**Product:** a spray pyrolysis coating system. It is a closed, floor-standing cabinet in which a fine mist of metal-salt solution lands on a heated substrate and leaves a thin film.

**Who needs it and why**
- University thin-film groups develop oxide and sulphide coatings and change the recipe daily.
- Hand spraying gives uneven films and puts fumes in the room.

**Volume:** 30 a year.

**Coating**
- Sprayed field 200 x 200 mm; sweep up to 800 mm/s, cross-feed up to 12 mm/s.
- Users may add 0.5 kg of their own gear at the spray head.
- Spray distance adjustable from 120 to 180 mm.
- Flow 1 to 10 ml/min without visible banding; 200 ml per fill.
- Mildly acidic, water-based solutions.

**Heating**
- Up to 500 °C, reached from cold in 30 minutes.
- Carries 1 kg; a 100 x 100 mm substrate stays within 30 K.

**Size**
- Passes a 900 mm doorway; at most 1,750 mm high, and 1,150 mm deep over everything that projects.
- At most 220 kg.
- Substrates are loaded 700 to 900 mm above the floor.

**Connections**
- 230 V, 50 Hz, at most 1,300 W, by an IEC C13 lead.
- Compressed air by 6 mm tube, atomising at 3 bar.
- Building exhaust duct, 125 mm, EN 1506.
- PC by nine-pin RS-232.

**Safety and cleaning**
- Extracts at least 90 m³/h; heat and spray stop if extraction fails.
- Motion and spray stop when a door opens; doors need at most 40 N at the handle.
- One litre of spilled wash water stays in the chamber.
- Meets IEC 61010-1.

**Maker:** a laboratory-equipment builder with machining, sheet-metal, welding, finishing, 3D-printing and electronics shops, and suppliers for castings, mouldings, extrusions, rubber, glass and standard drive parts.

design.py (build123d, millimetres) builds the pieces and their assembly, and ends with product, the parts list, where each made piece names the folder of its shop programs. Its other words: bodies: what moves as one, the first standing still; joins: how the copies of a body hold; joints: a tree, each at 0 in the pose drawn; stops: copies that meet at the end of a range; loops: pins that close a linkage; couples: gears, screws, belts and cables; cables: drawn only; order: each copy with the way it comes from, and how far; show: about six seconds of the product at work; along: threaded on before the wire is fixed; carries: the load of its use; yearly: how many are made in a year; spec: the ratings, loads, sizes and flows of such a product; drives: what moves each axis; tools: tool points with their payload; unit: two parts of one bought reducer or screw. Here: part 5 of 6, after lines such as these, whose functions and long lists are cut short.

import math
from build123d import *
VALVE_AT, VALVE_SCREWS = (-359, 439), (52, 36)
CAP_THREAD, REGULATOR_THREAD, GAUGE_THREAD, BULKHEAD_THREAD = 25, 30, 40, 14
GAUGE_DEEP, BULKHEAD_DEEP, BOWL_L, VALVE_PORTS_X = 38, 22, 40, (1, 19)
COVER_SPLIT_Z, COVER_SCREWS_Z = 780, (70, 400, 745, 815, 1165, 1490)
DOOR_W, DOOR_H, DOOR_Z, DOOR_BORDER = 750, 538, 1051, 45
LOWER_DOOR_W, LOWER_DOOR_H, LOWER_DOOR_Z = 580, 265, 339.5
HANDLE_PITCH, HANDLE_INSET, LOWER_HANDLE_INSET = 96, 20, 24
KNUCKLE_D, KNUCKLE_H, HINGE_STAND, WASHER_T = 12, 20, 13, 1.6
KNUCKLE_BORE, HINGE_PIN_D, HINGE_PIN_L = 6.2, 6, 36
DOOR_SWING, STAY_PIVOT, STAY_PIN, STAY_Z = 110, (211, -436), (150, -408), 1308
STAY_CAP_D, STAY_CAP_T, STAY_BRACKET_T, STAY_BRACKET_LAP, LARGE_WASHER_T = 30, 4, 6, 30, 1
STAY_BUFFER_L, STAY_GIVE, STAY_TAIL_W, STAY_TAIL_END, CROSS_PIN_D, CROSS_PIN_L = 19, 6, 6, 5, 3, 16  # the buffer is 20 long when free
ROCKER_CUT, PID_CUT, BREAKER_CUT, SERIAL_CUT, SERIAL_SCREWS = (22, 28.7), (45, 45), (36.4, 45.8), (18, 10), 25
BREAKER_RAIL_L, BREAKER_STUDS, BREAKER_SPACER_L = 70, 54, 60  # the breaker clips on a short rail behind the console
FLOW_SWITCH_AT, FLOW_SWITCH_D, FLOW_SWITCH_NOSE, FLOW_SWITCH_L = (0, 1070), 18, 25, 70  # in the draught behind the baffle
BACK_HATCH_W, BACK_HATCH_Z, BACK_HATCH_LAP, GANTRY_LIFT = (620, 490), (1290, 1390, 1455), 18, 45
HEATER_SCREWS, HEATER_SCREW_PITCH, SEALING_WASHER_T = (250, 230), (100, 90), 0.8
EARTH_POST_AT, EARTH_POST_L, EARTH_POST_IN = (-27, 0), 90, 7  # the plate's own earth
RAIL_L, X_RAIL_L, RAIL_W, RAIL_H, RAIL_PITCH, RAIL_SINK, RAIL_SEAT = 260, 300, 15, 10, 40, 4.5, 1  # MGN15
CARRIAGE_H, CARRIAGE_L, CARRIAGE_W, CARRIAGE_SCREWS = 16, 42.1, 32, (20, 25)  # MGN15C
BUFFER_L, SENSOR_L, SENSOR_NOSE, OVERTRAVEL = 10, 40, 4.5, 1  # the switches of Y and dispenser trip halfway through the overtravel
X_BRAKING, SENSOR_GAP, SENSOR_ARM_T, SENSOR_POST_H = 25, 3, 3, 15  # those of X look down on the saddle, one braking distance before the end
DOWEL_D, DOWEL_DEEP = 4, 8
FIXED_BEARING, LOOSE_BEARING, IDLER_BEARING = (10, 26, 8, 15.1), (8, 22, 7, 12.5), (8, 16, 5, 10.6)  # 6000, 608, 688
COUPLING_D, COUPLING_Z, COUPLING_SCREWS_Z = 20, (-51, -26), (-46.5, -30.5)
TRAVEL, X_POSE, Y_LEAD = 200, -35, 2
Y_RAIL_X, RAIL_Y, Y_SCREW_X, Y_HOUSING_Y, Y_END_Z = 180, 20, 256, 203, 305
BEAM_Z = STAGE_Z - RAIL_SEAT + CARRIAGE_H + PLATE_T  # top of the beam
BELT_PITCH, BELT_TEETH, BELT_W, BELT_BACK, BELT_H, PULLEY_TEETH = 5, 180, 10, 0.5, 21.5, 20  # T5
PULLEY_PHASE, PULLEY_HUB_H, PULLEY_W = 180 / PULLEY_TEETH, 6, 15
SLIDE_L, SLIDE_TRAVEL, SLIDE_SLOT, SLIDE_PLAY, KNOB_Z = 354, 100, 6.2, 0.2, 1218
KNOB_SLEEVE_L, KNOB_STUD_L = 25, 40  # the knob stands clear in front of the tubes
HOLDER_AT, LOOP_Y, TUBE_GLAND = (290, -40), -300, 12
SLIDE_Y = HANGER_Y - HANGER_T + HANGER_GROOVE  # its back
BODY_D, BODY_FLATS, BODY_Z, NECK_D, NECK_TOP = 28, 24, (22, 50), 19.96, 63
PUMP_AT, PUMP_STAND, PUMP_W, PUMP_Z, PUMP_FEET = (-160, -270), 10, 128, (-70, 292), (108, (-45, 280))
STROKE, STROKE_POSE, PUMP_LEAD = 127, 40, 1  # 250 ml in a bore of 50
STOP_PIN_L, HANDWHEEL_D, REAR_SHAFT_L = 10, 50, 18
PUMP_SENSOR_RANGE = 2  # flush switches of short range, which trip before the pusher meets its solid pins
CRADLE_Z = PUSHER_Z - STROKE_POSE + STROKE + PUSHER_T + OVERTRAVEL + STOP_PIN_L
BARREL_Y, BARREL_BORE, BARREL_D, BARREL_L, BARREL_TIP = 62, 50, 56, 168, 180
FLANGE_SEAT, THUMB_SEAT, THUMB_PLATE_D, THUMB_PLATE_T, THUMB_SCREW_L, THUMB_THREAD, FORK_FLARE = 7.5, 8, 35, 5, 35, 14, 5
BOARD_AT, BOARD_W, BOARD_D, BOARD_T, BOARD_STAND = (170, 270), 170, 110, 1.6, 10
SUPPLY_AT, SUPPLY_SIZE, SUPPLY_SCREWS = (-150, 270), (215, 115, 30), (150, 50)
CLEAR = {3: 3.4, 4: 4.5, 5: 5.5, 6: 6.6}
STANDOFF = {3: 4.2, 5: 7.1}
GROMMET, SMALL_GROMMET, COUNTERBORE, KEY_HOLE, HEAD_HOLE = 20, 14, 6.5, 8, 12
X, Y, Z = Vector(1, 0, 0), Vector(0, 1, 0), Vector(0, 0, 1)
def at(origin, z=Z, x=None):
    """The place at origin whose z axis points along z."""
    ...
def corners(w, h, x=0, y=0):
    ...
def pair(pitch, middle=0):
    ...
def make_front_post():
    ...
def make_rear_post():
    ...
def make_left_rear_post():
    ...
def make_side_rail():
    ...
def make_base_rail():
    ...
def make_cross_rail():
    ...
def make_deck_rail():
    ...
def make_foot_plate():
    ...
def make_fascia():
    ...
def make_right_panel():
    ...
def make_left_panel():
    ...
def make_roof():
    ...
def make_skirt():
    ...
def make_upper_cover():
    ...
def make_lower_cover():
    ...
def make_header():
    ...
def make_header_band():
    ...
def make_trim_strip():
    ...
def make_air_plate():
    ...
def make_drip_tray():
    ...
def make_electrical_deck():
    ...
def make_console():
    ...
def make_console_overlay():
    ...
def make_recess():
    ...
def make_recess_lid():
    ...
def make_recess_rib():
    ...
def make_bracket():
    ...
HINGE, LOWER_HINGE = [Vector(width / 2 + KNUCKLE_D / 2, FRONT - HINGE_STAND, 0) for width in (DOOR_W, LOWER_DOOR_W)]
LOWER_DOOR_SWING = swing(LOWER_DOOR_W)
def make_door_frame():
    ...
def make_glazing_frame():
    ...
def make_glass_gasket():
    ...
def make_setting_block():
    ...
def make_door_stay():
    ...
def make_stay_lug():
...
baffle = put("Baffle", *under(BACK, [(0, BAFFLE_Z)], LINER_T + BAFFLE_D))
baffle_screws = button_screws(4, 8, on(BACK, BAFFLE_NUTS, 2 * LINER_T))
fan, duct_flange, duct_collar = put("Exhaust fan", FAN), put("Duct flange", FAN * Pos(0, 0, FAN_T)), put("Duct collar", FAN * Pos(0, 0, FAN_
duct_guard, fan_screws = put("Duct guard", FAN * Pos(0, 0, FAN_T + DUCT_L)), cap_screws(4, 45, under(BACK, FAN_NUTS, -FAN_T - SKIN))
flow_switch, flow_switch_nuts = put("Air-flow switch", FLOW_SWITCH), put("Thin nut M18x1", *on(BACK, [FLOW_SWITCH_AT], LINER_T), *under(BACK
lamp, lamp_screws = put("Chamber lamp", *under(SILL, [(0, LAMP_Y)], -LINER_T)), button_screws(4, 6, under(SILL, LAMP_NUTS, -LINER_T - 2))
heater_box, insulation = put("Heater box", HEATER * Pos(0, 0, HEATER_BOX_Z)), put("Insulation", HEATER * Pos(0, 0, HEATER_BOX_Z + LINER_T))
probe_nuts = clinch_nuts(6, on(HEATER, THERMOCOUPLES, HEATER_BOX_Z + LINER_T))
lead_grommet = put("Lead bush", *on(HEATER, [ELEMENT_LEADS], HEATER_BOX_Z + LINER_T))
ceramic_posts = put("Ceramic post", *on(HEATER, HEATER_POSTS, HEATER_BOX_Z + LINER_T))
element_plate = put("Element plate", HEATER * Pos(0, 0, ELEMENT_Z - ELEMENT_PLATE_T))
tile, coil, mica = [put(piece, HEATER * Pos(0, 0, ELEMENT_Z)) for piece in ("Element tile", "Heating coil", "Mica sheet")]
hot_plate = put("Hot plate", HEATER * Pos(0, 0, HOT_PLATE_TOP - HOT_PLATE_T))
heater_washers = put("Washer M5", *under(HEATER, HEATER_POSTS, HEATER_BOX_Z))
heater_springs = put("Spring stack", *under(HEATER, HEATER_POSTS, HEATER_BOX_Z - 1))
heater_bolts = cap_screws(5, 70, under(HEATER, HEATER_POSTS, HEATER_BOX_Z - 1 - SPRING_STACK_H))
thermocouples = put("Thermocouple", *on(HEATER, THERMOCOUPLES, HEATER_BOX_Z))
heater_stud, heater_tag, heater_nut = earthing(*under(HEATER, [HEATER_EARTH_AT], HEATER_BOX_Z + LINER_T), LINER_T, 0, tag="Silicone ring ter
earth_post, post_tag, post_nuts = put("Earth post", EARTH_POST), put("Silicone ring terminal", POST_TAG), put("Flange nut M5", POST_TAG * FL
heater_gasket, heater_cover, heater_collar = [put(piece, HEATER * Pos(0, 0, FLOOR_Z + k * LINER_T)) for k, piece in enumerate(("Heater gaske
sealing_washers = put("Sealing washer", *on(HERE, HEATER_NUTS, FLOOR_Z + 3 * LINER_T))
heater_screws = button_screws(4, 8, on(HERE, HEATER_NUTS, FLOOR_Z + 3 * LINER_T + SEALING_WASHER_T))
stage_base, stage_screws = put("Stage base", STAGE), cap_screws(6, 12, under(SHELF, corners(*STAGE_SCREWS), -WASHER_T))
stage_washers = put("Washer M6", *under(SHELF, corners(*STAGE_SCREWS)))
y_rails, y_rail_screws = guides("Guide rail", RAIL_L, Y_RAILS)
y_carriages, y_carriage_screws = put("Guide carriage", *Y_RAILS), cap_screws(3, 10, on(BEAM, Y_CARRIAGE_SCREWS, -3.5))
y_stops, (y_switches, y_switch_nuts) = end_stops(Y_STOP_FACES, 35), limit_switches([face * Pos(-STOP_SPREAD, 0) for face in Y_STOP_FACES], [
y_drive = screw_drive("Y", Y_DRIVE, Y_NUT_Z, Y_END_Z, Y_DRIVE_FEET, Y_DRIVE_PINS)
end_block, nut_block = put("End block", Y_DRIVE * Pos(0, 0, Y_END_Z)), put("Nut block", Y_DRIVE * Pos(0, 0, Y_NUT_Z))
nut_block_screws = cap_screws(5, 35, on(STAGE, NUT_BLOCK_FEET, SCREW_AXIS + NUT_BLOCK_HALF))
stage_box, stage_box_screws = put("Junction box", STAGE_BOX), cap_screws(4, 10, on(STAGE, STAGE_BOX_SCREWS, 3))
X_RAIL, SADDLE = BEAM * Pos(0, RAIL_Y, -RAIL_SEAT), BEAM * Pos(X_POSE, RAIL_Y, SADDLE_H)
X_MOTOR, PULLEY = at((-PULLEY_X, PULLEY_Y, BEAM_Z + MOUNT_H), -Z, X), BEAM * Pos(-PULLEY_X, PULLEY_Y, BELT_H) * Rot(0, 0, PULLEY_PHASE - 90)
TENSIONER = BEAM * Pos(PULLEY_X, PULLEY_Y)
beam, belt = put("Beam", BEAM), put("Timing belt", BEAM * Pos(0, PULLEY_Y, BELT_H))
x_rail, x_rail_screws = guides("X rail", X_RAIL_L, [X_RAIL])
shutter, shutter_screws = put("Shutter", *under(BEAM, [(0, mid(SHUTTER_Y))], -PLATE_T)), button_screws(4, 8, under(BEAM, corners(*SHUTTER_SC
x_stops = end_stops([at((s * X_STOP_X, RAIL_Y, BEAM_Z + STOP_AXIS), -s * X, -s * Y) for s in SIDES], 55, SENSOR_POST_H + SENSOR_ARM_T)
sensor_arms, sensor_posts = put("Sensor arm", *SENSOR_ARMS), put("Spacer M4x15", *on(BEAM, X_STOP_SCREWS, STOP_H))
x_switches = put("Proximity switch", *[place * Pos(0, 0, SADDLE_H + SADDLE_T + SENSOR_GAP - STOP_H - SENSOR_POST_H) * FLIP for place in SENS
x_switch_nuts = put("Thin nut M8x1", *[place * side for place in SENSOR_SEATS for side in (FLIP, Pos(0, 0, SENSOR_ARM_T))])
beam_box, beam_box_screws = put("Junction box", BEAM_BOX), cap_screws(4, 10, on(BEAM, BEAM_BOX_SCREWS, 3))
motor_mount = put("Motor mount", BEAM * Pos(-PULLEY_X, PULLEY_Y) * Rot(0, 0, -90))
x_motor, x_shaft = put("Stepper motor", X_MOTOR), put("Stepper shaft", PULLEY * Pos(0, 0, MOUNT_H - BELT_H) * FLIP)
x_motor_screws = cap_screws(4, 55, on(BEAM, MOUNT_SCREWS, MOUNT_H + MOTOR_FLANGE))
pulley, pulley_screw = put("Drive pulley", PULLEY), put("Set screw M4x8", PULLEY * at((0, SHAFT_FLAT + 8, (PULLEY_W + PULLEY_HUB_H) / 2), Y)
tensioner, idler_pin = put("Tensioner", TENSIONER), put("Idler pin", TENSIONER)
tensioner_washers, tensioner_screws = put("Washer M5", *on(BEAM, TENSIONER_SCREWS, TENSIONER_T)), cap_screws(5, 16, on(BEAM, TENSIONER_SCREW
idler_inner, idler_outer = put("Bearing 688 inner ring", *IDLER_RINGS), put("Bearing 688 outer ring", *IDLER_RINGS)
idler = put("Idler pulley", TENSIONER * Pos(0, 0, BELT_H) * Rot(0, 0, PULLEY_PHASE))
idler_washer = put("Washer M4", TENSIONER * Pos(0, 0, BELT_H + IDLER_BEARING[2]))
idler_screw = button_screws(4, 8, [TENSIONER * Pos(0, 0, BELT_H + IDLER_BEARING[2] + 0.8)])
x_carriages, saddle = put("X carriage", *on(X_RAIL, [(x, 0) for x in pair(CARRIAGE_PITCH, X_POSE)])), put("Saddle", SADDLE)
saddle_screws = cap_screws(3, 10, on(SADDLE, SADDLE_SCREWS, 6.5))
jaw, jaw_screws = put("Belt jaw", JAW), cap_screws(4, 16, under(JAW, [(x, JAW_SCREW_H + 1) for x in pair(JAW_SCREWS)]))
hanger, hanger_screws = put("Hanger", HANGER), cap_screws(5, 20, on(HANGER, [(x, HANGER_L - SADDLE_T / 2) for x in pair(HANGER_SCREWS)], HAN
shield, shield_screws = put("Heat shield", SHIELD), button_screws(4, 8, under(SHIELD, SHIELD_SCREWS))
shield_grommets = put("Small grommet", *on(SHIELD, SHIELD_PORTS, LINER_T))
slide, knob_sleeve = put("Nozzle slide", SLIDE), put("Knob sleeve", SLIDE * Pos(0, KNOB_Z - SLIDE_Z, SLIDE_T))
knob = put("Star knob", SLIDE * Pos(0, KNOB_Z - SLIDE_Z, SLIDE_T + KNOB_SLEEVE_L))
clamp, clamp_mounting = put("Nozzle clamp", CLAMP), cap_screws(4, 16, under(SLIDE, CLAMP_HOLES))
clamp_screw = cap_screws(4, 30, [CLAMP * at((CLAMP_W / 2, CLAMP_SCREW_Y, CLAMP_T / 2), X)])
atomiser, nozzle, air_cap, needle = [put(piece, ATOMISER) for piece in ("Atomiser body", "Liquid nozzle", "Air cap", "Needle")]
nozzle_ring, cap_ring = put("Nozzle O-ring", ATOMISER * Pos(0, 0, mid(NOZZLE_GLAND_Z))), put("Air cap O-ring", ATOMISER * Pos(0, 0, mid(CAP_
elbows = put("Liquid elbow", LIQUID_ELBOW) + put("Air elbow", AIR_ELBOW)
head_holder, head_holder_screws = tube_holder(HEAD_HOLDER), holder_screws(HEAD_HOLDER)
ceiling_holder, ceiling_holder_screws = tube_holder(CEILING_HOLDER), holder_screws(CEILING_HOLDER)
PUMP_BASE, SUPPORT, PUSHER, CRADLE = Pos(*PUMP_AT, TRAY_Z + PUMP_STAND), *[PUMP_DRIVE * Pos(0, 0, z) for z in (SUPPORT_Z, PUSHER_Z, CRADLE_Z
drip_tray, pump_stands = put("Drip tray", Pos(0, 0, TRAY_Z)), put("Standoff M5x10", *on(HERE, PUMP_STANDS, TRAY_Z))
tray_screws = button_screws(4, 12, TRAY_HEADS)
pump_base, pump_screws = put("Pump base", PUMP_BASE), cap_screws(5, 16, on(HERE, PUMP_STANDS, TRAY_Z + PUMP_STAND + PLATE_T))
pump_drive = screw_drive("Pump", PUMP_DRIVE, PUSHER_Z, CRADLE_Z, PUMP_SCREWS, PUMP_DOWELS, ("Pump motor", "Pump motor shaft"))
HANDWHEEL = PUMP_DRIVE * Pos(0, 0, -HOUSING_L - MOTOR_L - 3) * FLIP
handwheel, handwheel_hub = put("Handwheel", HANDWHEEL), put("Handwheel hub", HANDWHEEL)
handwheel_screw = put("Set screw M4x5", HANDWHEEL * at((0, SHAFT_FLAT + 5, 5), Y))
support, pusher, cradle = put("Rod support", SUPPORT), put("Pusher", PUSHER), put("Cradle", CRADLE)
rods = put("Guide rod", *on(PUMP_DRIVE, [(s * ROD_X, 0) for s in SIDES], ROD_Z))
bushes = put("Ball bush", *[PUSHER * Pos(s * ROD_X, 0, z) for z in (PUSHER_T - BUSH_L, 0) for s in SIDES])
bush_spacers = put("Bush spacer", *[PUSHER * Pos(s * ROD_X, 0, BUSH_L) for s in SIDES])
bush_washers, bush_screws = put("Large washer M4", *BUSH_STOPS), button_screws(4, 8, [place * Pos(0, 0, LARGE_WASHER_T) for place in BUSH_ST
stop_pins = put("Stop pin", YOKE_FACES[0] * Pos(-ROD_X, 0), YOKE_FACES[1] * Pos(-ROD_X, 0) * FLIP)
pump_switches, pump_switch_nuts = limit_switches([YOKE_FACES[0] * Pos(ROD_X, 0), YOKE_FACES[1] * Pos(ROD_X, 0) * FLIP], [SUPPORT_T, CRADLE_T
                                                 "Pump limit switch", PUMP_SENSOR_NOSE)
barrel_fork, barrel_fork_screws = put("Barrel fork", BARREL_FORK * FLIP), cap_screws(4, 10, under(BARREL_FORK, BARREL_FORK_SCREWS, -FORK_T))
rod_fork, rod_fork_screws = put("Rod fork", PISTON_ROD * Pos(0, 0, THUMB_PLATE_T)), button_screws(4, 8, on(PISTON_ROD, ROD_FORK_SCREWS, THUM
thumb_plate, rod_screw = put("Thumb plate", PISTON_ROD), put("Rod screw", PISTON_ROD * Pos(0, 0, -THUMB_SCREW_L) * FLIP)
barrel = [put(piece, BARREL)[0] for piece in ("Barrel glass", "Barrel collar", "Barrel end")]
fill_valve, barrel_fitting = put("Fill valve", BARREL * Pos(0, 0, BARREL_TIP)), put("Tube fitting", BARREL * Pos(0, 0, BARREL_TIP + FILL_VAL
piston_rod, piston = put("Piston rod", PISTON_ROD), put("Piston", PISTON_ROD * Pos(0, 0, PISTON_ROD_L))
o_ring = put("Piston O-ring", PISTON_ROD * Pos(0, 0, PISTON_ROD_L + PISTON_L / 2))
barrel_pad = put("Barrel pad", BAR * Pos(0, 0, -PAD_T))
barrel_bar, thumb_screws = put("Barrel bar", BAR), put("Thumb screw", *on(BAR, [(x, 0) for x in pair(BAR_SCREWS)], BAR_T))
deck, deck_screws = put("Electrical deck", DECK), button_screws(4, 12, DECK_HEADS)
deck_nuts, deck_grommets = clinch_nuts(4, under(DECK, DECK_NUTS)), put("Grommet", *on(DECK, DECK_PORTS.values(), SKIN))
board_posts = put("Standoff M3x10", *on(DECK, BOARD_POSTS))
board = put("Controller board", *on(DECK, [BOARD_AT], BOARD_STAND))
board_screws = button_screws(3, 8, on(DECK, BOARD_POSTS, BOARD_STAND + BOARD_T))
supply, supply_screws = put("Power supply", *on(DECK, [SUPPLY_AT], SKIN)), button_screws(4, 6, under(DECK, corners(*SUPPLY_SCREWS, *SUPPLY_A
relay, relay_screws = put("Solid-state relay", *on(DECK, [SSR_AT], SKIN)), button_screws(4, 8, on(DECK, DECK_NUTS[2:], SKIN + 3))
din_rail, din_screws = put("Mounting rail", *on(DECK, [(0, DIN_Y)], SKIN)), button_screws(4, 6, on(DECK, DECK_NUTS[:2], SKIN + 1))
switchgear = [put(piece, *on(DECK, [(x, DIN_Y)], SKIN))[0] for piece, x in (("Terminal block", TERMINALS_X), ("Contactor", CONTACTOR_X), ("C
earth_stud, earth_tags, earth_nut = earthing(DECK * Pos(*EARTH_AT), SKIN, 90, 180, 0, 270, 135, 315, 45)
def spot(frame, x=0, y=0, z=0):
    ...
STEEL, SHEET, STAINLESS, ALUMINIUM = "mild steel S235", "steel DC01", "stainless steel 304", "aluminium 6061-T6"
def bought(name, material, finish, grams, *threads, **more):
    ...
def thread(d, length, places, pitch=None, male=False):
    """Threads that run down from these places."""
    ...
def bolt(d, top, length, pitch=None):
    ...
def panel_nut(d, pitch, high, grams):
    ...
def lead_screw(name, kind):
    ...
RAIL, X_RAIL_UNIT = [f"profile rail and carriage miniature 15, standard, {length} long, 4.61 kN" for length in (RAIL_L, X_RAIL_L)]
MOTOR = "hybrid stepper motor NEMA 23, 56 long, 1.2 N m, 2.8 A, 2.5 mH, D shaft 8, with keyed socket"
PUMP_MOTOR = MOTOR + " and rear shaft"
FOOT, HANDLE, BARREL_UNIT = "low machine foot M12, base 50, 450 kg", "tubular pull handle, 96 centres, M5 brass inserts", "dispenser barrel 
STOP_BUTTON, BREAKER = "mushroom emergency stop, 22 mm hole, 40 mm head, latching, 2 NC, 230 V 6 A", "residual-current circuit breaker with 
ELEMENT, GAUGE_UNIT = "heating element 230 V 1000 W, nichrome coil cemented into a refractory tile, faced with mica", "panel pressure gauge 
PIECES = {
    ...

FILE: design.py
    "Handle end": bought(HANDLE, "PA6-GF30", "black plastic", 12, thread(5, 11, [at((0, HANDLE_PITCH / 2), -Z)])), "Handle tube": bought(HANDLE, "aluminium", "aluminium", 12),
    "Pot magnet": bought("ferrite pot magnet 20 x 6, countersunk for M4, 27 N", "steel", "chrome", 9),
    "Door magnet": bought("ferrite pot magnet 20 x 6, countersunk for M4, part-magnetised to 18 N", "steel", "chrome", 9),
    "Warning sign": bought("hot-surface warning sign ISO 7010 W017, triangle of side 100, self-adhesive polyester", "PET", "#f2c21a plastic", 3),
    "Guide rail": bought(RAIL, "stainless steel 440C, hardened", "steel", 276), "X rail": bought(X_RAIL_UNIT, "stainless steel 440C, hardened", "steel", 318),
    **{piece: bought(unit, "stainless steel 440C, hardened", "steel", 59, thread(3, 4, on(HERE, corners(*CARRIAGE_SCREWS), CARRIAGE_H)))
       for piece, unit in (("Guide carriage", RAIL), ("X carriage", X_RAIL_UNIT))},
    "Stepper motor": bought(MOTOR, "steel", "black paint", 675), "Stepper shaft": bought(MOTOR, "steel", "steel", 25),
    "Pump motor": bought(PUMP_MOTOR, "steel", "black paint", 675), "Pump motor shaft": bought(PUMP_MOTOR, "steel", "steel", 36),
    **lead_screw("Y", "Tr12 x 2"), **lead_screw("Pump", "M12 x 1"),
    "Lock nut": bought("bearing lock nut KM0, M10x0.75", "steel", "steel", 5, thread(10, 4, [Pos(0, 0, 4)], 0.75)),
    "Coupling": bought("flexible beam coupling 20 x 25, bores 8 and 8, 2 N m", "aluminium", "aluminium", 16,
                       thread(4, 6, [at((0, COUPLING_D / 2, z), Y) for z in COUPLING_SCREWS_Z])),
    "Drive pulley": bought("flanged T5 timing pulley with hub, 20 teeth, bore 8", "aluminium", "aluminium", 34, thread(4, 7.5, [at((0, 11.5, (PULLEY_W + PULLEY_HUB_H) / 2), Y)])),
    "Idler pulley": bought("toothed idler pulley T5, 20 teeth, 10 mm belt, bore 16", "aluminium", "aluminium", 22),
    "Timing belt": bought("timing belt T5, 10 wide, endless, 900 long", "rubber", "black rubber", 21, flexible=True),
    "Buffer": bought("rubber stop buffer 10 x 10, M4 stud", "rubber", "black rubber", 3, bolt(4, 0, 10)),
    "Proximity switch": bought("inductive proximity switch M8x1, 24 V, 6 mm range on all metals, NPN NC, IP67", STAINLESS, "stainless steel", 15, bolt(8, 0, SENSOR_L, 1)),
    "Pump limit switch": bought(f"inductive proximity switch M8x1, flush, 24 V, {PUMP_SENSOR_RANGE} mm range on all metals, NPN NC, IP67", STAINLESS, "stainless steel", 15,
                                bolt(8, 0, SENSOR_L, 1)),
    "Door switch": bought("inductive proximity switch M8x1, 24 V, 4 mm range, PNP NO, 200 mA, IP67", STAINLESS, "stainless steel", 15, bolt(8, 0, SENSOR_L, 1)),
    "Junction box": bought("sealed junction box, 5 keyed sockets of 3 to 8 poles, 3 A, IP67", "PBT-GF30", "black plastic", 50),
    "Star knob": bought("star knob 32, M6x40 stud, DIN 6336", "PA6", "black plastic", 18, bolt(6, 0, KNOB_STUD_L)),
    "Thumb screw": bought("knurled thumb screw M5 x 16, with collar, head 20 x 11.5", STAINLESS, "stainless steel", 17, bolt(5, 0, 16)),
    "Needle": bought("metering needle 1.2 mm with sealed micrometer head M8x1", "stainless steel 316", "stainless steel", 25, bolt(8, NECK_TOP, 6.5, 1)),
    "Liquid elbow": bought("stainless push-in elbow M5 for 3 mm tube, FKM seal, 15 bar", "stainless steel 316", "stainless steel", 6, bolt(5, 0, 4)),
    "Air elbow": bought("stainless push-in elbow M5 for 6 mm tube, FKM seal", "stainless steel 316", "stainless steel", 8, bolt(5, 0, 4)),
    "Tube fitting": bought("stainless push-in fitting M5 for 3 mm tube, FKM seal, 15 bar", "stainless steel 316", "stainless steel", 5, bolt(5, 0, 4)),
    "Guide rod": bought("ground shaft 10 h6 x 230, hardened to 60 HRC", "hardened shaft steel", "chrome", 142),
    "Ball bush": bought("linear ball bush 10 x 19 x 29, standard, 372 N", "bearing steel", "ground steel", 30),
    "Barrel glass": bought(BARREL_UNIT, "glass", "clear", 170), "Barrel collar": bought(BARREL_UNIT, "aluminium", "aluminium", 45),
    "Barrel end": bought(BARREL_UNIT, "PTFE", "white plastic", 70, thread(5, 6, [Pos(0, 0, BARREL_TIP)])),
    "Element tile": bought(ELEMENT, "ceramic", "#d9cfb8 ceramic", 490), "Heating coil": bought(ELEMENT, "nichrome", "blackened steel", 50),
    "Mica sheet": bought(ELEMENT, "ceramic", "#b8a888 ceramic", 19),
    "Ceramic post": bought("steatite spacer 12 x 5.5 x 40", "ceramic", "white ceramic", 10), "Lead bush": bought("steatite lead-through bush 14 x 8", "ceramic", "white ceramic", 3),
    "Insulation": bought("ceramic fibre insulating block, 1260 C", "ceramic fibre", "white ceramic", 690),
    "Thermocouple": bought("thermocouple type K, sheath 3 mm, spring-loaded M6 fitting", STAINLESS, "stainless steel", 15, bolt(6, 8, 8)),
    "Exhaust fan": bought("axial fan 120 x 38, 230 V 20 W, 160 m3/h, coated, ribbed frame, class I with earth terminal", "aluminium", "black paint", 550),
    "Chamber lamp": bought("sealed LED machine lamp 230 V 8 W, IP67, class I with earth terminal", "aluminium", "white plastic", 300),
    "Port cap": bought("blanking plug M25x1.5", "PA6", "black plastic", 15, bolt(CAP_THREAD, 0, 10, 1.5)), "Port nut": panel_nut(CAP_THREAD, 1.5, 5, 2.3),
    "Regulator": bought("air regulator 0.2-4 bar with filter and automatic drain, panel mount M30x1.5, 6 mm push-in", "aluminium", "aluminium", 220, bolt(REGULATOR_THREAD, 5, 5, 1.5)),
    "Regulator nut": panel_nut(REGULATOR_THREAD, 1.5, 5, 3.9),
    "Gauge": bought(GAUGE_UNIT, "ABS", "#b9b7b2 plastic", 70, bolt(GAUGE_THREAD, 0, 12, 1.5)), "Gauge face": bought(GAUGE_UNIT, "PC", "#5a5f66 plastic", 3),
    "Gauge nut": panel_nut(GAUGE_THREAD, 1.5, 5, 3.3),
    "Bulkhead fitting": bought("push-in bulkhead fitting M14x1, 6 mm tube", "brass", "chrome", 25, bolt(BULKHEAD_THREAD, 0, BULKHEAD_DEEP, 1)),
    "Bulkhead nut": bought("thin panel nut M14x1, hexagon 17, 2.5 thick, brass", "brass", "chrome", 2, thread(BULKHEAD_THREAD, 2.5, [Pos(0, 0, 2.5)], 1)),
    "Air valve": bought("solenoid valve 2/2 NC, 24 V 4 W, 6 mm push-in, on sub-base", "aluminium", "aluminium", 130, thread(4, 8, under(HERE, corners(*VALVE_SCREWS)))),
    "Mains inlet": bought("IEC appliance inlet C14, 10 A, with fuse and mains filter, screwed", "PA6", "black plastic", 60),
    "Pilot lamp": bought("neon pilot lamp 230 V, 16 mm hole", "PC", "#d8202a plastic", 10, bolt(16, 0, 12, 1)), "Pilot lamp nut": panel_nut(16, 1, 3, 0.4),
    "Stop button body": bought(STOP_BUTTON, "PA6", "black plastic", 45, bolt(22, 0, 13, 1)), "Stop button head": bought(STOP_BUTTON, "PA6", "#e23a40 plastic", 15),
    "Stop button nut": panel_nut(22, 1, 5, 1.4),
    "Fuse holder": bought("panel fuse holder 5 x 20 with 6.3 A fuse", "bakelite", "black plastic", 10, bolt(12, 0, 12, 1)), "Fuse holder nut": panel_nut(12, 1, 3, 0.3),
    "Rocker switch": bought("snap-in rocker switch 2-pole, 230 V 16 A", "PA6", "black plastic", 12),
    "Start switch": bought("snap-in rocker switch 2-pole, momentary, 230 V 16 A", "PA6", "black plastic", 12),
    "Indicator": bought("LED panel indicator 5 mm, push-fit", "PC", "#c9d2e6 plastic", 1),
    "Temperature controller": bought("panel temperature controller 48 x 48, 12 V output for SSR", "PC", "black plastic", 130),
    "Breaker": bought(BREAKER, "PA6", "white plastic", 190), "Breaker toggle": bought(BREAKER, "PA6", "#d8202a plastic", 5),
    "Serial socket": bought("D-sub socket DE-9, RS-232, M3 inserts", "steel", "zinc steel", 8, thread(3, 3, on(HERE, [(x, 0) for x in pair(SERIAL_SCREWS)], -PANEL_T))),
    "Power supply": bought("enclosed power supply 24 V 200 W, 8.8 A, 215 x 115 x 30", "aluminium", "aluminium", 660, thread(4, 6, under(HERE, corners(*SUPPLY_SCREWS)))),
    "Solid-state relay": bought("solid state relay 25 A, 230 V AC load, 3-32 V DC input, with touch guard", "PBT-GF30", "black plastic", 103),
    "Mounting rail": bought("top-hat rail 35 x 7.5 x 260, IEC 60715", "steel", "zinc steel", 85),
    "Terminal block": bought("rail terminal block, 8 poles of 4 levels and an earth bar, 2.5 mm2", "PA6", "grey plastic", 160),
    "Contactor": bought("contactor 4-pole 12 A, coil 230 V", "PA6", "#d9d9d6 plastic", 190),
    "Cut-out relay": bought("over-temperature cut-out relay, type K, 230 V, manual reset", "PC", "#d9d9d6 plastic", 120),
    "Ring terminal": bought("insulated ring terminal for M5, 1.5 mm2, crimped", "copper", "#2f62b5 plastic", 1),
    "Silicone ring terminal": bought("nickel-plated ring terminal for M5, 1.5 mm2, crimped, with a silicone sleeve for 180 C", "copper", "#a8452f rubber", 1),
}


# How the pieces hold together

def joined(kind, copies, hosts):
    """Each copy joined to its host; few hosts are taken in turn."""
    return [[copy, hosts[k % len(hosts)], kind] for k, copy in enumerate(copies)]


def of(parts, *keys):
    return [copy for key in keys for copy in parts[key]]


FLUSH_NUT_HOSTS = ([host for s in (0, 1) for host in [front_posts[s]] * 2 + [rear_posts[s]] * 2 + [side_rails[s]] * 2]
                   + [post for post in rear_posts for _ in COVER_SCREWS_Z] + cross_rails[:2] * 2 + cross_rails[2:4] * 2 + floor_rails[2:] * 2)
# Set screws, bearing lock nuts and the screws of beam, saddle and head, go in with medium threadlocker, which no join names
JOINS = [
    # MIG on the frame and the shell, TIG on the liner and the hinges, capacitor discharge on the bosses and the stud
    *joined("weld", side_rails, front_posts), *joined("weld", side_rails, rear_posts), *joined("weld", foot_plates, front_posts + rear_posts),
    *[join for s in (0, 1) for join in joined("weld", cross_rails, [front_posts[s], rear_posts[s]]) + joined("weld", floor_rails, [side_rails[4 + s]])],
    *[join for s, panel in enumerate((left_panel, right_panel)) for join in joined("weld", [front_posts[s], rear_posts[s]] + roof, panel)],
    *joined("weld", front_posts + roof + brackets + lugs, fascia), *joined("weld", knuckles, door_frame * 2 + lower_door * 2),
    *joined("weld", door_posts, door_frame), *joined("weld", strike_posts, lower_door), *joined("weld", left_panel + right_panel, fascia),
    *joined("weld", frame_stud, side_rails[2:3]), *joined("weld", recess_lid + recess_rib, recess), *joined("weld", duct_flange + duct_guard, duct_collar),
    *joined("weld", stay_lug, glazing_frame), *joined("weld", stay_bracket, front_posts[1:]), *joined("weld", heater_collar, heater_cover),

    *joined("weld", earth_post, hot_plate), *joined("weld", thumb_plate, piston_rod),
    *[join for sheet in (liner_floor, liner_shelf, liner_ceiling) for join in joined("weld", liner_sides + liner_back, sheet)], *joined("weld", liner_sides, liner_back),
    *joined("press", fascia_nuts, fascia), *joined("press", air_plate_nuts, left_panel), *joined("press", inlet_nuts, lower_cover),
    *joined("press", floor_nuts, liner_floor), *joined("press", ceiling_nuts, liner_ceiling), *joined("press", back_nuts, liner_back),
    *joined("press", sill_nuts, liner_shelf), *joined("press", probe_nuts + heater_stud, heater_box),
    *joined("press", pump_stands, drip_tray), *joined("press", cover_stud, lower_cover), *joined("press", console_stud, console),
    *joined("press", upper_stud, upper_cover), *joined("press", liner_stud, liner_back), *joined("crimp", flush_nuts, FLUSH_NUT_HOSTS), *joined("press", rods, support),
    *joined("press", deck_nuts + board_posts + earth_stud, deck),
    *joined("press", hinge_pins, lugs), *joined("press", idler_pin, tensioner), *joined("press", idler_outer, idler), *joined("press", cross_pin, stay),
    *joined("press", y_drive["dowels"], stage_base), *joined("press", pump_drive["dowels"], pump_base),
    *joined("press", y_drive["end outer"], end_block), *joined("press", pump_drive["end outer"], cradle),
    *joined("glue", header_band, header), *joined("glue", overlay, console), *joined("glue", trim_strip + door_seal + warning_sign, fascia),
    *joined("glue", gaskets, door_frame + glazing_frame), *joined("glue", gaskets, glass), *joined("glue", gauge_face, gauge),
    *joined("glue", setting_blocks, door_frame), *joined("glue", barrel_pad, barrel_bar), *joined("glue", heater_gasket, liner_floor),  # the gasket by its own silicone adhesive
    *[join for sheet in (console, overlay) for join in joined("snap", start_switch + rockers + indicators + controller, sheet)],  # the controller by its own push-on clip
    *joined("press", breaker_studs, console), *joined("snap", breaker, breaker_rail),
    *joined("snap", front_grommets, fascia), *joined("snap", deck_grommets, deck), *joined("snap", lamp_grommets, liner_shelf + liner_back), *joined("snap", shield_grommets, shield),
    *joined("snap", switchgear, din_rail), *joined("clamp", atomiser, clamp), *joined("clamp", barrel[1:2], barrel_pad),
]
TURNING = ("screw", "inner", "lock nut", "coupling", "set screws", "shaft", "end inner")
BODIES = {
    "frame": [],
    "door": door_frame + door_posts + gaskets + glass + glazing_frame + glazing_screws + handles[0] + handle_screws[0] + knuckles[:2] + setting_blocks + stay_lug + pivot_screw,
    "stay": stay + buffer_washers + stay_buffer + cross_pin,
    "lower door": lower_door + strike_posts + strike + strike_screws + handles[1] + handle_screws[1] + knuckles[2:],
    "beam": (beam + y_carriages + y_carriage_screws + nut_block + nut_block_screws + of(y_drive, "nut", "nut screws") + x_rail + x_rail_screws + of(x_stops, *x_stops)
             + shutter + shutter_screws + sensor_arms + sensor_posts + x_switches + x_switch_nuts
             + beam_box + beam_box_screws + motor_mount + x_motor + x_motor_screws + tensioner + tensioner_washers + tensioner_screws + idler_pin + idler_inner + idler_washer + idler_screw + belt),
    "y screw": of(y_drive, *TURNING),
    "saddle": x_carriages + saddle + saddle_screws + jaw + jaw_screws + hanger + hanger_screws + shield + shield_screws + shield_grommets + knob + knob_sleeve,
    "x motor": x_shaft + pulley + pulley_screw,
    "idler": idler + idler_outer,
    "head": slide + clamp + clamp_mounting + clamp_screw + atomiser + nozzle + nozzle_ring + air_cap + cap_ring + needle + elbows + sum(head_holder, []) + head_holder_screws,
    "pusher": pusher + bushes + bush_spacers + bush_washers + bush_screws + of(pump_drive, "nut", "nut screws") + rod_fork + rod_fork_screws + rod_screw + thumb_plate + piston_rod + piston + o_ring,
    "pump screw": of(pump_drive, *TURNING) + handwheel_hub + handwheel_screw,
    "handwheel": handwheel,
}


def joint(name, kind, base, moves, point, axis, span=None, **more):
    return {"name": name, "type": kind, "on": base, "moves": moves, "at": list(point), "axis": list(axis), **({"range": span} if span else {}), **more}


JOINTS = [
    joint("y", "slide", "frame", "beam", (0, RAIL_Y, BEAM_Z), Y, pair(TRAVEL)),
    joint("y screw", "hinge", "frame", "y screw", Y_DRIVE.position, Y),
    joint("x", "slide", "beam", "saddle", SADDLE.position, X, pair(TRAVEL, -X_POSE)),
    joint("x motor", "hinge", "beam", "x motor", PULLEY.position, Z),
    joint("idler", "hinge", "beam", "idler", spot(TENSIONER, z=BELT_H), Z),
    joint("nozzle height", "slide", "saddle", "head", (X_POSE, SLIDE_Y, KNOB_Z), Z, [-SLIDE_TRAVEL, 0], holds_by=knob_sleeve + slide),
    joint("dispenser", "slide", "frame", "pusher", PUSHER.position, X, [-STROKE_POSE, STROKE - STROKE_POSE]),
    joint("pump screw", "hinge", "frame", "pump screw", PUMP_DRIVE.position, X),
    joint("handwheel", "hinge", "pump screw", "handwheel", HANDWHEEL.position, X, holds_by=handwheel + handwheel_hub),
    joint("door", "hinge", "frame", "door", HINGE + Z * DOOR_Z, Z, [0, DOOR_SWING]),
    joint("stay", "hinge", "door", "stay", (*STAY_PIVOT, STAY_Z), Z),
    joint("lower door", "hinge", "frame", "lower door", LOWER_HINGE + Z * LOWER_DOOR_Z, Z, [0, LOWER_DOOR_SWING], lifts_off=True),
]


# Order of assembly

def first(copies):
    return [{"put": copies}]


def step(copies, way, travel=60):
    return [{"put": copies, "from": list(way), "travel": travel}]


def along(copies, *moves, **more):
    return [{"put": copies, "path": [list(Vector(move)) for move in moves], **more}]


def axially(copies, travel=20, sign=1, before=()):
    """Screws, nuts and the like, each along its own axis; those that point the same way go in together. before: their way through the cabinet, from inside out."""
    ways = {}
    for copy in copies:
        ways.setdefault(tuple(round(sign * v, 4) + 0 for v in place_of(copy).z_axis.direction), []).append(copy)
    return [move for way, names in ways.items() for move in (along(names, Vector(way) * travel, *before) if before else step(names, way, travel))]


def one_by_one(copies, way, travel=60):
    return [move for copy in copies for move in step([copy], way, travel)]


def bench(name, *steps):
    return [{"group": name, "steps": sum(steps, [])}]


def drive_steps(name, drive):
    """Bearings, lock nut and coupling go on the screw, which goes into the housing; cap and motor close it."""
    way = drive["frame"].z_axis.direction
    return (bench(f"{name} spindle", first(drive["screw"]), *[step([inner, outer], -way) for inner, outer in zip(drive["inner"], drive["outer"])],
                  step(drive["lock nut"], -way), step(drive["coupling"], -way), axially(drive["set screws"][1:]))
            + bench(f"{name} drive", first(drive["housing"]), step([f"@{name} spindle"], way, 70), step(drive["cap"], way, 350), axially(drive["cap screws"]),
                    step(drive["motor"] + drive["shaft"], -way), axially(drive["motor screws"], 70), axially(drive["set screws"][:1], 40)))


def stop_steps(stops, *between):
    return step(stops["blocks"], Z) + sum(between, []) + axially(stops["screws"], 65) + axially(stops["buffers"], 15)


def holder_steps(name, holder):
    return bench(name, first(holder[0]), axially(holder[1]), axially(holder[2]))


def rail_steps(rails, carriages, screws, way):
    """The screws under the carriages go in last, with the carriages pushed aside."""
    covered = [screw for screw in screws if any((place_of(screw).position - place_of(carriage).position).length < CARRIAGE_L / 2 + 5 for carriage in carriages)]
    return (step(rails + carriages, Z) + axially([screw for screw in screws if screw not in covered])
            + [{**axially(covered)[0], "aside": {carriage: list(way * TRAVEL / 2) for carriage in carriages}}])


def earth_steps(stud, tags, nut):
    return axially(stud, 20, -1) + [move for copy in tags + nut for move in axially([copy])]


def handle_steps(number):
    return step(handles[number], -Y) + axially(handle_screws[number])


def hang(name, hinge):
    return along([f"@{name}"], Z * 20, -Y * 100, turn={"at": list(hinge), "axis": list(Z), "angle": 90})


ORDER = [
    # Weldment
    *bench("fascia", first(fascia), axially(fascia_nuts), step(brackets, Y), step(lugs, -Y)),
    *bench("left wall", first(left_panel), axially(air_plate_nuts)),
    *bench("right frame", first(front_posts[1:]), step(stay_bracket, -X), step(side_rails[1::2], Y), step(rear_posts[1:], Y)),
    *first(front_posts[:1]), *step(side_rails[::2], Y), *step(rear_posts[:1], Y), *step(cross_rails + floor_rails, X), *step(["@right frame"], X), *step(foot_plates, -Z),
    *axially(flush_nuts), *axially(frame_stud),
    *step(["@left wall"], -X), *step(right_panel, X), *step(["@fascia"], -Y, 100), *step(roof, Z),
    *[move for stud, base, nut in zip(foot_studs, foot_bases, foot_nuts) for move in bench(stud, first([stud, base]), step([nut], Z)) + step([f"@{stud}"], -Z)],
    *[move for copy in frame_tags + frame_nut for move in axially([copy], before=[X * 100, Y * 300])], *step(hinge_pins, Z, 45), *step(hinge_washers, Z, 20),
    # Fittings of the shell
    *axially(port_caps), *axially(port_nuts), *step(regulator, X), *axially(regulator_nut), *step(gauge + gauge_face, -X), *axially(gauge_nut, 45),
    *bench("air plate", first(air_plate), axially(bulkhead, 30), axially(bulkhead_nut, 30)), *step(["@air plate"], -X), *axially(air_plate_screws),
    *along(valve, Y * 10, -Z * 100, X * 200, Y * 900), *axially(valve_screws), *axially(front_grommets), *axially(magnets), *axially(magnet_screws),
    *axially(door_switches, 50), *axially(door_switch_nuts[:2]), *along(door_switch_nuts[2:3], Y * 40, Z * 60), *along(door_switch_nuts[3:], Y * 1000),
    # Dispenser on its tray
    *drive_steps("pump", pump_drive),
    *bench("pusher", first(pusher), axially(bush_washers[:2]), axially(bush_screws[:2]), step(bushes[:2], -X, 80), step(bush_spacers, -X), step(bushes[2:], -X),
           axially(bush_washers[2:]), axially(bush_screws[2:]), step(pump_drive["nut"], -X), axially(pump_drive["nut screws"])),
    *bench("support", first(support), step(rods, X), axially(stop_pins[:1]), axially(pump_switches[:1], 45), axially(pump_switch_nuts[:1], 28)),
    *bench("cradle", first(cradle), step(of(pump_drive, "end inner", "end outer"), -X), axially(stop_pins[1:]), axially(pump_switches[1:], 45), axially(pump_switch_nuts[1:]),
           axially(barrel_fork), axially(barrel_fork_screws)),
    *bench("pump slide", first(["@pump drive"]), axially(handwheel + handwheel_hub), axially(handwheel_screw), along(["@support"], X * 20, -Z * 80), step(["@pusher"], X, 190), step(["@cradle"], X)),
    *bench("syringe", first(piston_rod), step(thumb_plate, -X), step(piston, X), step(o_ring, X), step(barrel, X, 80), axially(fill_valve), axially(barrel_fitting)),
    *bench("bar", first(barrel_bar), step(barrel_pad, -Z)),
    *bench("pump", first(pump_base), axially(pump_drive["dowels"]), step(["@pump slide"], Z), axially(pump_drive["feet"], 30),
           axially(rod_fork), axially(rod_fork_screws), step(["@syringe"], Z, 80), step(["@bar"], Z), axially(thumb_screws), axially(rod_screw, 40)),
    *bench("tray", first(drip_tray), axially(pump_stands, 20, -1), step(["@pump"], Z), axially(pump_screws, 25)),
    *along(["@tray"], Z * 2, Y * 950), *axially(tray_screws, 200, before=[Y * 900]),
    # Electrical deck, console and recess
    *bench("deck", first(deck), axially(deck_nuts), axially(board_posts, 20, -1), earth_steps(earth_stud, earth_tags, earth_nut), axially(deck_grommets), step(board + supply + relay + din_rail, Z),
           axially(board_screws + supply_screws + relay_screws + din_screws, 30), step(switchgear, Z)),
    *along(["@deck"], Z * 4, Y * 950), *axially(deck_screws, 130, before=[Y * 900]),
    *bench("breaker", first(breaker_rail), axially(breaker + breaker_toggle)),
    *bench("console", first(console), axially(breaker_studs, 20, -1), earth_steps(console_stud, console_tag, console_nut), along(overlay, PANEL.z_axis.direction * 2, PANEL.y_axis.direction * -150),
           axially(pilot_lamp + fuse_holder + stop_body + stop_head, 60), axially(panel_nuts, 60), axially(start_switch + rockers + indicators + controller, 100),
           axially(breaker_spacers), step(["@breaker"], -PANEL.z_axis.direction, 90), axially(breaker_screws),
           axially(serial_socket, 30, -1), axially(serial_screws)),
    *along(["@console"], Y * 150, Z * 100, Y * 800), *axially(console_screws, 15),
    *bench("recess", first(recess), step(recess_rib, Z), step(recess_lid, Z)), *step(["@recess"], -Y, 200), *axially(recess_screws),
    # Chamber
    *bench("floor", first(liner_floor), axially(floor_nuts)), *bench("ceiling", first(liner_ceiling), axially(ceiling_nuts)), *bench("back", first(liner_back), axially(back_nuts)),
    *bench("shelf", first(liner_shelf), axially(sill_nuts)),
    *bench("duct", first(duct_flange), axially(duct_collar), axially(duct_guard)), *holder_steps("ceiling holder", ceiling_holder),
    *bench("liner", first(["@floor"]), step(["@back"], Y), step(liner_sides[:1], -X), step(liner_sides[1:], X), step(["@shelf"], -Y, 850), step(["@ceiling"], Z), axially(lamp_grommets),
           axially(glands), axially(gland_nuts), earth_steps(liner_stud, liner_tags, liner_nut), axially(flow_switch, 40, -1), axially(flow_switch_nuts, 50),
           step(fan, Y), step(["@duct"], Y), axially(fan_screws, 100), step(baffle, -Y, 850), axially(baffle_screws), step(lamp, -Z), axially(lamp_screws),
           step(["@ceiling holder"], -Z), axially(ceiling_holder_screws, 40), step(heater_gasket, Z)),
    *along(["@liner"], Y * 3, Z * 4, Y * 950), *axially(apron_washers), *axially(apron_screws),
    *bench("heater cover", first(heater_cover), step(heater_collar, Z)), *bench("hot plate", first(hot_plate), step(earth_post, -Z)),
    *bench("heater", first(heater_box), axially(probe_nuts), earth_steps(heater_stud, heater_tag, heater_nut), axially(lead_grommet, 70),
           step(insulation, Z), step(ceramic_posts, Z), step(element_plate, Z), step(tile + coil + mica, Z), step(["@heater cover"], Z), step(["@hot plate"], Z, 100),
           axially(heater_washers), axially(heater_springs), axially(heater_bolts, 80), axially(thermocouples, 75, -1), one_by_one([post_nuts[0], *post_tag, post_nuts[1]], -Z, 30)),
    *along(["@heater"], Z * 110, -Y * 600), *axially(sealing_washers, 40, before=[-Y * 600]), *axially(heater_screws, 40, before=[-Y * 600]),
    # Gantry
    *drive_steps("y", y_drive),
    *bench("nut block", first(nut_block), step(y_drive["nut"], Y), axially(y_drive["nut screws"])),
    *bench("end block", first(end_block), step(of(y_drive, "end inner", "end outer"), Y)),
    *bench("y screw", first(["@y drive"]), step(["@nut block"], -Y, 170), step(["@end block"], -Y)),
    *bench("idler wheel", first(idler), *[step([inner, outer], Z) for inner, outer in zip(idler_inner, idler_outer)]),
    *bench("tensioner", first(tensioner), step(idler_pin, Z), step(["@idler wheel"], Z), axially(idler_washer), axially(idler_screw)),
    *bench("x motor", first(x_motor + x_shaft), step(motor_mount, -Z), step(pulley, -Z), axially(pulley_screw, 35)),
    *bench("nozzle", first(nozzle), step(nozzle_ring, Z)),
    *bench("atomiser", first(atomiser), step(["@nozzle"], -Z), step(cap_ring, -Z), step(air_cap, -Z), step(needle, Z, 70), axially(elbows)),
    *bench("head", first(slide), step(clamp, -Y), axially(clamp_mounting), step(["@atomiser"], -Z), axially(clamp_screw, 35)),
    *bench("hanger", first(hanger), step(shield, -Z), axially(shield_screws), axially(shield_grommets), step(["@head"], -Z, 240), axially(knob_sleeve), axially(knob, 50)),
    *bench("beam", first(beam), step(shutter, -Z), axially(shutter_screws)), *holder_steps("head holder", head_holder),
    *[move for k, arm in enumerate(sensor_arms) for move in bench(arm, first([arm]), step(x_switches[k:k + 1], Z), axially(x_switch_nuts[2 * k:2 * k + 2], 45))],
    *bench("gantry", first(stage_base), axially(y_drive["dowels"]), rail_steps(y_rails, y_carriages, y_rail_screws, Y), stop_steps(y_stops), axially(y_switches, 45), axially(y_switch_nuts, 28),
           step(stage_box, Z), axially(stage_box_screws, 30), step(["@beam"], Z), axially(y_carriage_screws), step(["@y screw"], Z), axially(y_drive["feet"], 30), axially(nut_block_screws, 45),
           rail_steps(x_rail, x_carriages, x_rail_screws, X), stop_steps(x_stops, step(sensor_posts, Z), *[step([f"@{arm}"], Z) for arm in sensor_arms]), step(beam_box, Z), axially(beam_box_screws, 30),
           step(["@x motor"], Z), axially(x_motor_screws, 70), step(["@tensioner"], Z), axially(tensioner_washers), axially(tensioner_screws, 25), step(saddle, Z), axially(saddle_screws, 30),
           [{"put": belt, "in_place": "threaded"}],
           step(jaw, Y, 10), axially(jaw_screws)),
    # The gantry goes in from the rear and lies on the shelf; the head comes up to it from the chamber. The hatch is shut once all is plugged and piped
    *along(["@gantry"], Z * GANTRY_LIFT, Y * 800), *axially(stage_washers), *axially(stage_screws, 30),
    *along(["@hanger"], -Z * 165, -Y * 600), *axially(hanger_screws, 25, before=[Z * 40, -Y * 500]), *step(["@head holder"], -Y, 500), *axially(head_holder_screws, 500),
    *step(liner_hatch, Y, 150), *axially(hatch_screws),
    # Doors and covers
    *axially(door_seal),
    *bench("glazing frame", first(glazing_frame), step(stay_lug, Y)),
    *bench("door", first(door_frame), axially(door_posts), step(knuckles[:2], X), handle_steps(0), step(setting_blocks, Y), one_by_one([gaskets[0], *glass, gaskets[1], "@glazing frame"], Y),
           axially(glazing_screws)),
    *bench("lower door", first(lower_door), axially(strike_posts), step(knuckles[2:], X), handle_steps(1), step(strike, Y), axially(strike_screws)),
    *bench("stay", first(stay), *[axially([copy], 40) for copy in (buffer_washers[0], *stay_buffer, buffer_washers[1], *cross_pin)]),
    *hang("door", HINGE), *hang("lower door", LOWER_HINGE), *axially(stay_washer, 40, before=[-Y * 100]), *along(["@stay"], Z * 40, -Y * 300),
    *axially(stay_cap, 40, before=[-Y * 100]), *axially(pivot_screw + stay_cap_screw, 40, before=[-Y * 100]),
    *step(header, -Y), *axially(header_screws), *step(header_band + trim_strip + warning_sign, -Y),
    *bench("lower cover", first(lower_cover), axially(inlet_nuts), earth_steps(cover_stud, cover_tags, cover_nut), axially(inlet, 60), axially(inlet_screws)),
    *bench("upper cover", first(upper_cover), earth_steps(upper_stud, upper_tag, upper_nut)),
    *step(["@lower cover"], Y), *step(["@upper cover"], Y), *axially(cover_screws), *step(skirts[:1], -X), *step(skirts[1:], X), *axially(skirt_screws),
]


def copies_of(piece, part):
    return [place * part for place in PLACES[piece]]


if __name__ == "__main__":
    assembly = Compound(children=[
        *copies_of("Front post", make_front_post()),  # Front post
        place_of("Rear post-1") * make_rear_post(),  # Rear post-1
        place_of("Left rear post-1") * make_left_rear_post(),  # Left rear post-1
        *copies_of("Base rail", make_base_rail()),  # Base rail
        *copies_of("Side rail", make_side_rail()),  # Side rail
        *copies_of("Deck rail", make_deck_rail()),  # Deck rail
        *copies_of("Cross rail", make_cross_rail()),  # Cross rail
        *copies_of("Foot plate", make_foot_plate()),  # Foot plate
        *copies_of("Bracket", make_bracket()),  # Bracket
        place_of("Fascia-1") * make_fascia(),  # Fascia-1

        place_of("Left panel-1") * make_left_panel(),  # Left panel-1
        place_of("Right panel-1") * make_right_panel(),  # Right panel-1
        place_of("Roof-1") * make_roof(),  # Roof-1
        place_of("Upper rear cover-1") * make_upper_cover(),  # Upper rear cover-1
        place_of("Lower rear cover-1") * make_lower_cover(),  # Lower rear cover-1
        place_of("Header-1") * make_header(),  # Header-1
        place_of("Air plate-1") * make_air_plate(),  # Air plate-1
        *copies_of("Skirt", make_skirt()),  # Skirt
        place_of("Console-1") * make_console(),  # Console-1
        place_of("Recess-1") * make_recess(),  # Recess-1
        place_of("Recess lid-1") * make_recess_lid(),  # Recess lid-1
        place_of("Recess rib-1") * make_recess_rib(),  # Recess rib-1
        place_of("Door frame-1") * make_door_frame(),  # Door frame-1
        place_of("Glazing frame-1") * make_glazing_frame(),  # Glazing frame-1
        place_of("Lower door-1") * make_lower_door(),  # Lower door-1
        place_of("Strike plate-1") * make_strike_plate(),  # Strike plate-1
        *copies_of("Hinge lug", make_hinge_lug()),  # Hinge lug
        *copies_of("Hinge knuckle", make_hinge_knuckle()),  # Hinge knuckle
        place_of("Door stay-1") * make_door_stay(),  # Door stay-1
        place_of("Stay lug-1") * make_stay_lug(),  # Stay lug-1
        place_of("Stay bracket-1") * make_stay_bracket(),  # Stay bracket-1
        place_of("Stay cap-1") * make_stay_cap(),  # Stay cap-1
        *copies_of("Setting block", make_setting_block()),  # Setting block
        place_of("Drip tray-1") * make_drip_tray(),  # Drip tray-1
        place_of("Electrical deck-1") * make_electrical_deck(),  # Electrical deck-1
        place_of("Header band-1") * make_header_band(),  # Header band-1
        place_of("Console overlay-1") * make_console_overlay(),  # Console overlay-1
        place_of("Trim strip-1") * make_trim_strip(),  # Trim strip-1
        *copies_of("Glass gasket", make_glass_gasket()),  # Glass gasket
        place_of("Door seal-1") * make_door_seal(),  # Door seal-1
        place_of("Liner floor-1") * make_liner_floor(),  # Liner floor-1
        place_of("Liner ceiling-1") * make_liner_ceiling(),  # Liner ceiling-1
        *copies_of("Liner side", make_liner_side()),  # Liner side
        place_of("Liner back-1") * make_liner_back(),  # Liner back-1
        place_of("Liner hatch-1") * make_liner_hatch(),  # Liner hatch-1
        place_of("Baffle-1") * make_baffle(),  # Baffle-1
        place_of("Duct flange-1") * make_duct_flange(),  # Duct flange-1
        place_of("Duct collar-1") * make_duct_collar(),  # Duct collar-1
        place_of("Duct guard-1") * make_duct_guard(),  # Duct guard-1
        place_of("Liner shelf-1") * make_liner_shelf(),  # Liner shelf-1
        place_of("Heater box-1") * make_heater_box(),  # Heater box-1
        place_of("Heater cover-1") * make_heater_cover(),  # Heater cover-1
        place_of("Heater collar-1") * make_heater_collar(),  # Heater collar-1
        place_of("Heater gasket-1") * make_heater_gasket(),  # Heater gasket-1
        place_of("Element plate-1") * make_element_plate(),  # Element plate-1
        place_of("Heat shield-1") * make_heat_shield(),  # Heat shield-1
        place_of("Shutter-1") * make_shutter(),  # Shutter-1
        *copies_of("Sensor arm", make_sensor_arm()),  # Sensor arm
        *copies_of("Tube holder", make_tube_holder()),  # Tube holder
        *copies_of("Bearing cap", make_bearing_cap()),  # Bearing cap
        place_of("Barrel fork-1") * make_barrel_fork(),  # Barrel fork-1
        place_of("Rod fork-1") * make_rod_fork(),  # Rod fork-1
        place_of("Idler pin-1") * make_idler_pin(),  # Idler pin-1
        place_of("Hot plate-1") * make_hot_plate(),  # Hot plate-1
        place_of("Atomiser body-1") * make_atomiser_body(),  # Atomiser body-1
        place_of("Liquid nozzle-1") * make_liquid_nozzle(),  # Liquid nozzle-1
        place_of("Air cap-1") * make_air_cap(),  # Air cap-1
        place_of("Piston rod-1") * make_piston_rod(),  # Piston rod-1
        place_of("Thumb plate-1") * make_thumb_plate(),  # Thumb plate-1
        place_of("Piston-1") * make_piston(),  # Piston-1
        place_of("Stage base-1") * make_stage_base(),  # Stage base-1
        place_of("Beam-1") * make_beam(),  # Beam-1
        *copies_of("Drive housing", make_drive_housing()),  # Drive housing
        place_of("End block-1") * make_end_block(),  # End block-1
        place_of("Nut block-1") * make_nut_block(),  # Nut block-1
        *copies_of("Stop block", make_stop_block()),  # Stop block
        place_of("Motor mount-1") * make_motor_mount(),  # Motor mount-1
        place_of("Tensioner-1") * make_tensioner(),  # Tensioner-1
        place_of("Saddle-1") * make_saddle(),  # Saddle-1
        place_of("Belt jaw-1") * make_belt_jaw(),  # Belt jaw-1
        place_of("Hanger-1") * make_hanger(),  # Hanger-1
        place_of("Nozzle slide-1") * make_nozzle_slide(),  # Nozzle slide-1
        place_of("Nozzle clamp-1") * make_nozzle_clamp(),  # Nozzle clamp-1
        place_of("Pump base-1") * make_pump_base(),  # Pump base-1
        place_of("Rod support-1") * make_rod_support(),  # Rod support-1
        place_of("Cradle-1") * make_cradle(),  # Cradle-1
        place_of("Pusher-1") * make_pusher(),  # Pusher-1
        *copies_of("Bush spacer", make_bush_spacer()),  # Bush spacer
        place_of("Barrel bar-1") * make_barrel_bar(),  # Barrel bar-1
        place_of("Barrel pad-1") * make_barrel_pad(),  # Barrel pad-1
        place_of("Controller board-1") * make_controller_board(),  # Controller board-1
        *copies_of("Cap screw M3x10", make_cap_screw(3, 10)),  # Cap screw M3x10
        *copies_of("Cap screw M3x12", make_cap_screw(3, 12)),  # Cap screw M3x12
        *copies_of("Cap screw M4x10", make_cap_screw(4, 10)),  # Cap screw M4x10
        *copies_of("Cap screw M4x16", make_cap_screw(4, 16)),  # Cap screw M4x16
        place_of("Cap screw M4x30-1") * make_cap_screw(4, 30),  # Cap screw M4x30-1
        *copies_of("Cap screw M4x35", make_cap_screw(4, 35)),  # Cap screw M4x35
        *copies_of("Cap screw M4x45", make_cap_screw(4, 45)),  # Cap screw M4x45
        *copies_of("Cap screw M4x55", make_cap_screw(4, 55)),  # Cap screw M4x55
        *copies_of("Cap screw M5x16", make_cap_screw(5, 16)),  # Cap screw M5x16
        *copies_of("Cap screw M5x20", make_cap_screw(5, 20)),  # Cap screw M5x20
        *copies_of("Cap screw M5x35", make_cap_screw(5, 35)),  # Cap screw M5x35
        *copies_of("Cap screw M5x70", make_cap_screw(5, 70)),  # Cap screw M5x70
        *copies_of("Cap screw M6x12", make_cap_screw(6, 12)),  # Cap screw M6x12
        *copies_of("Button screw M3x8", make_button_screw(3, 8)),  # Button screw M3x8
        *copies_of("Button screw M4x6", make_button_screw(4, 6)),  # Button screw M4x6
        *copies_of("Button screw M4x8", make_button_screw(4, 8)),  # Button screw M4x8
        *copies_of("Button screw M4x12", make_button_screw(4, 12)),  # Button screw M4x12
        *copies_of("Button screw M5x10", make_button_screw(5, 10)),  # Button screw M5x10
        *copies_of("Clinch nut M3", make_clinch_nut(3)),  # Clinch nut M3
        *copies_of("Clinch nut M4", make_clinch_nut(4)),  # Clinch nut M4
        *copies_of("Clinch nut M6", make_clinch_nut(6)),  # Clinch nut M6
        *copies_of("Washer M4", make_ring(4.3, 9, 0.8)),  # Washer M4
        *copies_of("Washer M5", make_ring(5.3, 10, 1)),  # Washer M5
        *copies_of("Washer M6", make_ring(6.4, 12, WASHER_T)),  # Washer M6
        *copies_of("Standoff M3x10", make_ring(3, STANDOFF[3], BOARD_STAND)),  # Standoff M3x10
        *copies_of("Standoff M5x10", make_ring(5, STANDOFF[5], PUMP_STAND)),  # Standoff M5x10
        *copies_of("Set screw M4x5", make_set_screw(4, 5)),  # Set screw M4x5
        place_of("Set screw M4x8-1") * make_set_screw(4, 8),  # Set screw M4x8-1
        *copies_of("Bearing 6000 inner ring", make_inner_ring(FIXED_BEARING)),  # Bearing 6000 inner ring
        *copies_of("Bearing 6000 outer ring", make_outer_ring(FIXED_BEARING)),  # Bearing 6000 outer ring
        *copies_of("Bearing 608 inner ring", make_inner_ring(LOOSE_BEARING)),  # Bearing 608 inner ring
        *copies_of("Bearing 608 outer ring", make_outer_ring(LOOSE_BEARING)),  # Bearing 608 outer ring
        *copies_of("Bearing 688 inner ring", make_inner_ring(IDLER_BEARING)),  # Bearing 688 inner ring
        *copies_of("Bearing 688 outer ring", make_outer_ring(IDLER_BEARING)),  # Bearing 688 outer ring
        *copies_of("Countersunk screw M4x10", make_countersunk_screw(4, 10)),  # Countersunk screw M4x10
        *copies_of("Thin nut M8x1", make_nut(8, 13, 4)),  # Thin nut M8x1
        *copies_of("Thin nut M12", make_nut(12, 18, 6)),  # Thin nut M12
        *copies_of("Earth stud", make_stud()),  # Earth stud
        *copies_of("Dowel 4x16", make_pin(DOWEL_D, 16)),  # Dowel 4x16
        *copies_of("Hinge pin", make_pin(HINGE_PIN_D, HINGE_PIN_L)),  # Hinge pin
        place_of("Piston O-ring-1") * make_o_ring(44.5, 3),  # Piston O-ring-1
        place_of("Nozzle O-ring-1") * make_o_ring(4.5, 1),  # Nozzle O-ring-1
        place_of("Air cap O-ring-1") * make_o_ring(14.5, 1),  # Air cap O-ring-1
        *copies_of("Flange nut M5", make_flange_nut()),  # Flange nut M5
        place_of("Weld stud M5-1") * make_weld_stud(),  # Weld stud M5-1
        *copies_of("Spring stack", make_spring_stack()),  # Spring stack
        *copies_of("Rivet nut M4", make_flush_rivet_nut()),  # Rivet nut M4
        *copies_of("Cable gland", make_cable_gland()),  # Cable gland
        *copies_of("Clinch stud", make_stud()),  # Clinch stud
        place_of("Breaker rail-1") * make_din_rail(BREAKER_RAIL_L, BREAKER_STUDS, CLEAR[5]),  # Breaker rail-1
        *copies_of("Hexagon spacer", make_nut(5, 8, BREAKER_SPACER_L)),  # Hexagon spacer
        *copies_of("Jack post", make_jack_post()),  # Jack post
        *copies_of("Weld boss M4", make_weld_boss()),  # Weld boss M4
        place_of("Shoulder screw-1") * make_shoulder_screw(),  # Shoulder screw-1
        *copies_of("Large washer M4", make_ring(4.3, 12, LARGE_WASHER_T)),  # Large washer M4
        *copies_of("Large washer M6", make_ring(6.4, 18, WASHER_T)),  # Large washer M6
        place_of("Stay buffer-1") * make_ring(6.5, 16, STAY_BUFFER_L),  # Stay buffer-1
        place_of("Spring pin-1") * make_spring_pin(),  # Spring pin-1
        *copies_of("Sealing washer", make_ring(4.3, 9, SEALING_WASHER_T)),  # Sealing washer
        place_of("Earth post-1") * make_pin(5, EARTH_POST_L),  # Earth post-1
        *copies_of("Spacer M4x15", make_ring(4.3, 8, SENSOR_POST_H)),  # Spacer M4x15
        place_of("Knob sleeve-1") * make_ring(6.4, 12, KNOB_SLEEVE_L),  # Knob sleeve-1
        *copies_of("Stop pin", make_stop_pin()),  # Stop pin
        *copies_of("Tube gland", make_tube_gland()),  # Tube gland
        *copies_of("Gland nut", make_nut(TUBE_GLAND, 15, 5)),  # Gland nut
        place_of("Air-flow switch-1") * make_flow_switch(),  # Air-flow switch-1
        *copies_of("Thin nut M18x1", make_nut(FLOW_SWITCH_D, 24, 4)),  # Thin nut M18x1
        place_of("Handwheel-1") * make_handwheel(),  # Handwheel-1
        place_of("Handwheel hub-1") * make_handwheel_hub(),  # Handwheel hub-1
        place_of("Rod screw-1") * make_thumb_screw(6, THUMB_SCREW_L, 15),  # Rod screw-1
        place_of("Fill valve-1") * make_fill_valve(),  # Fill valve-1
        *copies_of("Foot stud", make_foot_stud()),  # Foot stud
        *copies_of("Foot base", make_foot_base()),  # Foot base
        *copies_of("Grommet", make_grommet(GROMMET, 15)),  # Grommet
        *copies_of("Small grommet", make_grommet(SMALL_GROMMET, 10)),  # Small grommet
        place_of("Window glass-1") * make_window_glass(),  # Window glass-1
        *copies_of("Handle end", make_handle_end()),  # Handle end
        *copies_of("Handle tube", make_handle_tube()),  # Handle tube
        place_of("Pot magnet-1") * make_pot_magnet(),  # Pot magnet-1
        *copies_of("Door magnet", make_pot_magnet()),  # Door magnet
        place_of("Warning sign-1") * make_warning_sign(),  # Warning sign-1
        *copies_of("Guide rail", make_guide_rail(RAIL_L)),  # Guide rail
        place_of("X rail-1") * make_guide_rail(X_RAIL_L),  # X rail-1
        *copies_of("Guide carriage", make_guide_carriage()),  # Guide carriage
        *copies_of("X carriage", make_guide_carriage()),  # X carriage
        *copies_of("Stepper motor", make_stepper()),  # Stepper motor
        *copies_of("Stepper shaft", make_stepper_shaft()),  # Stepper shaft
        place_of("Pump motor-1") * make_stepper(REAR_SHAFT_L),  # Pump motor-1
        place_of("Pump motor shaft-1") * make_stepper_shaft(REAR_SHAFT_L),  # Pump motor shaft-1
        place_of("Y lead screw-1") * make_lead_screw(Y_END_Z),  # Y lead screw-1
        place_of("Y lead nut-1") * make_lead_nut(),  # Y lead nut-1
        place_of("Pump lead screw-1") * make_lead_screw(CRADLE_Z),  # Pump lead screw-1
        place_of("Pump lead nut-1") * make_lead_nut(),  # Pump lead nut-1
